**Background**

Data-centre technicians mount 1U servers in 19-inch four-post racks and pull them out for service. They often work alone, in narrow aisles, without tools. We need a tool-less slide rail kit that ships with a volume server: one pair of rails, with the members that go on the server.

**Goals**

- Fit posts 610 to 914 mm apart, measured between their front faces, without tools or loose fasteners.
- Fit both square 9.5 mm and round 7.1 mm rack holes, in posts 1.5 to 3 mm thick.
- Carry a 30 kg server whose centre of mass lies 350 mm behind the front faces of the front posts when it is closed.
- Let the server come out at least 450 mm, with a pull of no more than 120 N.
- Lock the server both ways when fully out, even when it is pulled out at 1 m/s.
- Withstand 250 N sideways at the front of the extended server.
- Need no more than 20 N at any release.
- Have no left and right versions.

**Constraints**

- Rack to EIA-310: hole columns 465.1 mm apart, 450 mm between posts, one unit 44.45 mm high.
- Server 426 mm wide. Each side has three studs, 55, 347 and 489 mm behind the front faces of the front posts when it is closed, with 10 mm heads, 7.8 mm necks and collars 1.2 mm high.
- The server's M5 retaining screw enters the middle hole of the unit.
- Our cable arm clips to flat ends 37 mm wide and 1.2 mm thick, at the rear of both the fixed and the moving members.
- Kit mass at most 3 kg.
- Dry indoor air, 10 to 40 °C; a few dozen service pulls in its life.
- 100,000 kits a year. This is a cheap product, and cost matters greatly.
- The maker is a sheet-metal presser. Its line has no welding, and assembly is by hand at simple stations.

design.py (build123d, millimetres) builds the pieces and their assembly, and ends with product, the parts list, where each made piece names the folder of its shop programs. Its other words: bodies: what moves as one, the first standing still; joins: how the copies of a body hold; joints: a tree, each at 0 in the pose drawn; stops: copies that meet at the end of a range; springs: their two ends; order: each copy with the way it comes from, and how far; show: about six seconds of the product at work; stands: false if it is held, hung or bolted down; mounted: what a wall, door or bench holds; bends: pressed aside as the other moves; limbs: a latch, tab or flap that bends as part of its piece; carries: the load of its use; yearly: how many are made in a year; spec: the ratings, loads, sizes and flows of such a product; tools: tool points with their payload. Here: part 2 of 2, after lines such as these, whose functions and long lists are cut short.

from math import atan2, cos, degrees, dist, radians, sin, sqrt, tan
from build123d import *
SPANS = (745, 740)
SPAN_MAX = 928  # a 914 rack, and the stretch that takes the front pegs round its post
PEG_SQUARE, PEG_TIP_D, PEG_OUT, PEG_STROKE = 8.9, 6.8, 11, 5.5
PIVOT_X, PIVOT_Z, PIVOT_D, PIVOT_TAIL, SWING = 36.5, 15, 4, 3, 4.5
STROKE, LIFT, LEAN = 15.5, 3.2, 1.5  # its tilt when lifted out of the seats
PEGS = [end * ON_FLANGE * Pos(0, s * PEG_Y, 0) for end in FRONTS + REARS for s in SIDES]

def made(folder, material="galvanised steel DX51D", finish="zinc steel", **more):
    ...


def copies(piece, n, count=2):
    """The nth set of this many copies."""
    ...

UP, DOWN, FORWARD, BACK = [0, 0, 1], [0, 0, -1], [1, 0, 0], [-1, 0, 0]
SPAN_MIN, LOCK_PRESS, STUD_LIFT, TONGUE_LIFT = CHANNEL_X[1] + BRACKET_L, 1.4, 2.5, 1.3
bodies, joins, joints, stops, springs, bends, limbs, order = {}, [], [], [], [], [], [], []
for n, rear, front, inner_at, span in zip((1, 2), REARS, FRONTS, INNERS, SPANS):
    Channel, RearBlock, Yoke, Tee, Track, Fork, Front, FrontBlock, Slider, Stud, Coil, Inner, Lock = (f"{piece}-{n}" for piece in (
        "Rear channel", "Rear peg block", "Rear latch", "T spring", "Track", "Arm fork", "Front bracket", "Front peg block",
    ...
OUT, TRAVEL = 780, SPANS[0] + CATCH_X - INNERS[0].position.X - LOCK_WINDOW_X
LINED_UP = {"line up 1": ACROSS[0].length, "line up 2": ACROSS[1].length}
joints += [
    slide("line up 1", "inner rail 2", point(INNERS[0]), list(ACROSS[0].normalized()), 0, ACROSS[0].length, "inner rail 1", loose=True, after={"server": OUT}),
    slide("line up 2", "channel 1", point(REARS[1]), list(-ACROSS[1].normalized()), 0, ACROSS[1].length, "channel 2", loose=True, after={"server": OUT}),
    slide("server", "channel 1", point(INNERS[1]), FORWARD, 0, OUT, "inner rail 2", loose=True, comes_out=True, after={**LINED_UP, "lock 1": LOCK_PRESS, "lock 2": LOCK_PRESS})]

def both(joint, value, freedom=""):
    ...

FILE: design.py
product = {
    "name": "Server slide rail kit",
    "yearly": 100000,
    "pieces": {
        "Track": made("track"),
        "Rear channel": made("rear_channel"),
        "Inner rail": made("inner_rail", "galvanised steel S250GD"),
        "Front bracket": made("front_bracket", "steel DC01"),
        "Front latch": made("front_latch"),
        "Rear latch": made("rear_latch"),
        "Arm fork": made("arm_fork"),
        "Leaf lock": made("leaf_lock", "stainless spring steel 301", "stainless steel"),
        "T spring": made("t_spring", "stainless spring steel 301", "stainless steel", flexible=True),
        "Front peg block": made("front_peg_block", "zinc", "zinc", set=True),
        "Rear peg block": made("rear_peg_block", "zinc", "zinc", set=True),
        "Peg": made("peg", "zinc", "zinc"),
        "Peg spring": made("peg_spring", "stainless steel 304", "stainless steel"),
        "Latch spring": made("latch_spring", "spring steel"),
        "Spring stud": made("spring_stud", "cold-heading steel C10C", set=True),
        "Guide rivet": made("guide_rivet", "cold-heading steel C10C", set=True),
        "Pivot rivet": made("pivot_rivet", "cold-heading steel C10C", set=True),
        "Spring rivet": made("spring_rivet", "cold-heading steel C10C", set=True),
        "Fork rivet": made("fork_rivet", "cold-heading steel C10C", set=True),
        "Lock rivet": made("lock_rivet", "cold-heading steel C10C", set=True),
        "Flush rivet": made("flush_rivet", "cold-heading steel C10C", set=True),
    },
    "bodies": bodies, "joins": joins, "joints": joints, "stops": stops, "springs": springs, "bends": bends, "limbs": limbs, "order": order,
    "show": [
        {"move": both("front latch", LIFT, ".turn"), "seconds": 0.2},
        {"move": {**both("depth", SPAN_MAX - SPANS[0] - 1), **both("front latch", STROKE, ".slide"), **both("rear latch", SWING),
                  **{f"peg {k + 1}": PEG_STROKE for k in range(len(PEGS))}}, "seconds": 0.8},
        {"move": both("front latch", 0, ".turn"), "seconds": 0.2},
        {"move": both("front latch", LIFT, ".turn"), "seconds": 0.2},
        {"move": {**both("depth", 0), **both("front latch", 0, ".slide"), **both("rear latch", 0), **{f"peg {k + 1}": 0 for k in range(len(PEGS))}}, "seconds": 0.6},
        {"move": {**both("front latch", 0, ".turn"), "server": OUT}, "seconds": 0.9},
        {"move": {**LINED_UP, **both("lock", LOCK_PRESS)}, "seconds": 0.6},
        {"move": {"server": 0}, "seconds": 1.2},
        {"move": {"server": TRAVEL}, "seconds": 1.2},
        {"move": both("lock", 0), "seconds": 0.3}],
    "stands": False,
    "mounted": [*copies("Front bracket", 1), *copies("Rear channel", 1)],  # they hang on the posts by their pegs and latches
    "carries": [{"on": copies("Track", 1), "newtons": 300, "way": [0, -1, 0]}],
    "spec": {"rated_kg": 30, "mates": [["Front bracket-1", "rack 19 rail"], ["Rear channel-1", "rack 19 rail"]],
             "swap": {"pull": FORWARD, "grip": "Inner rail-1", "release": "lock 1", "tools": False}},
}
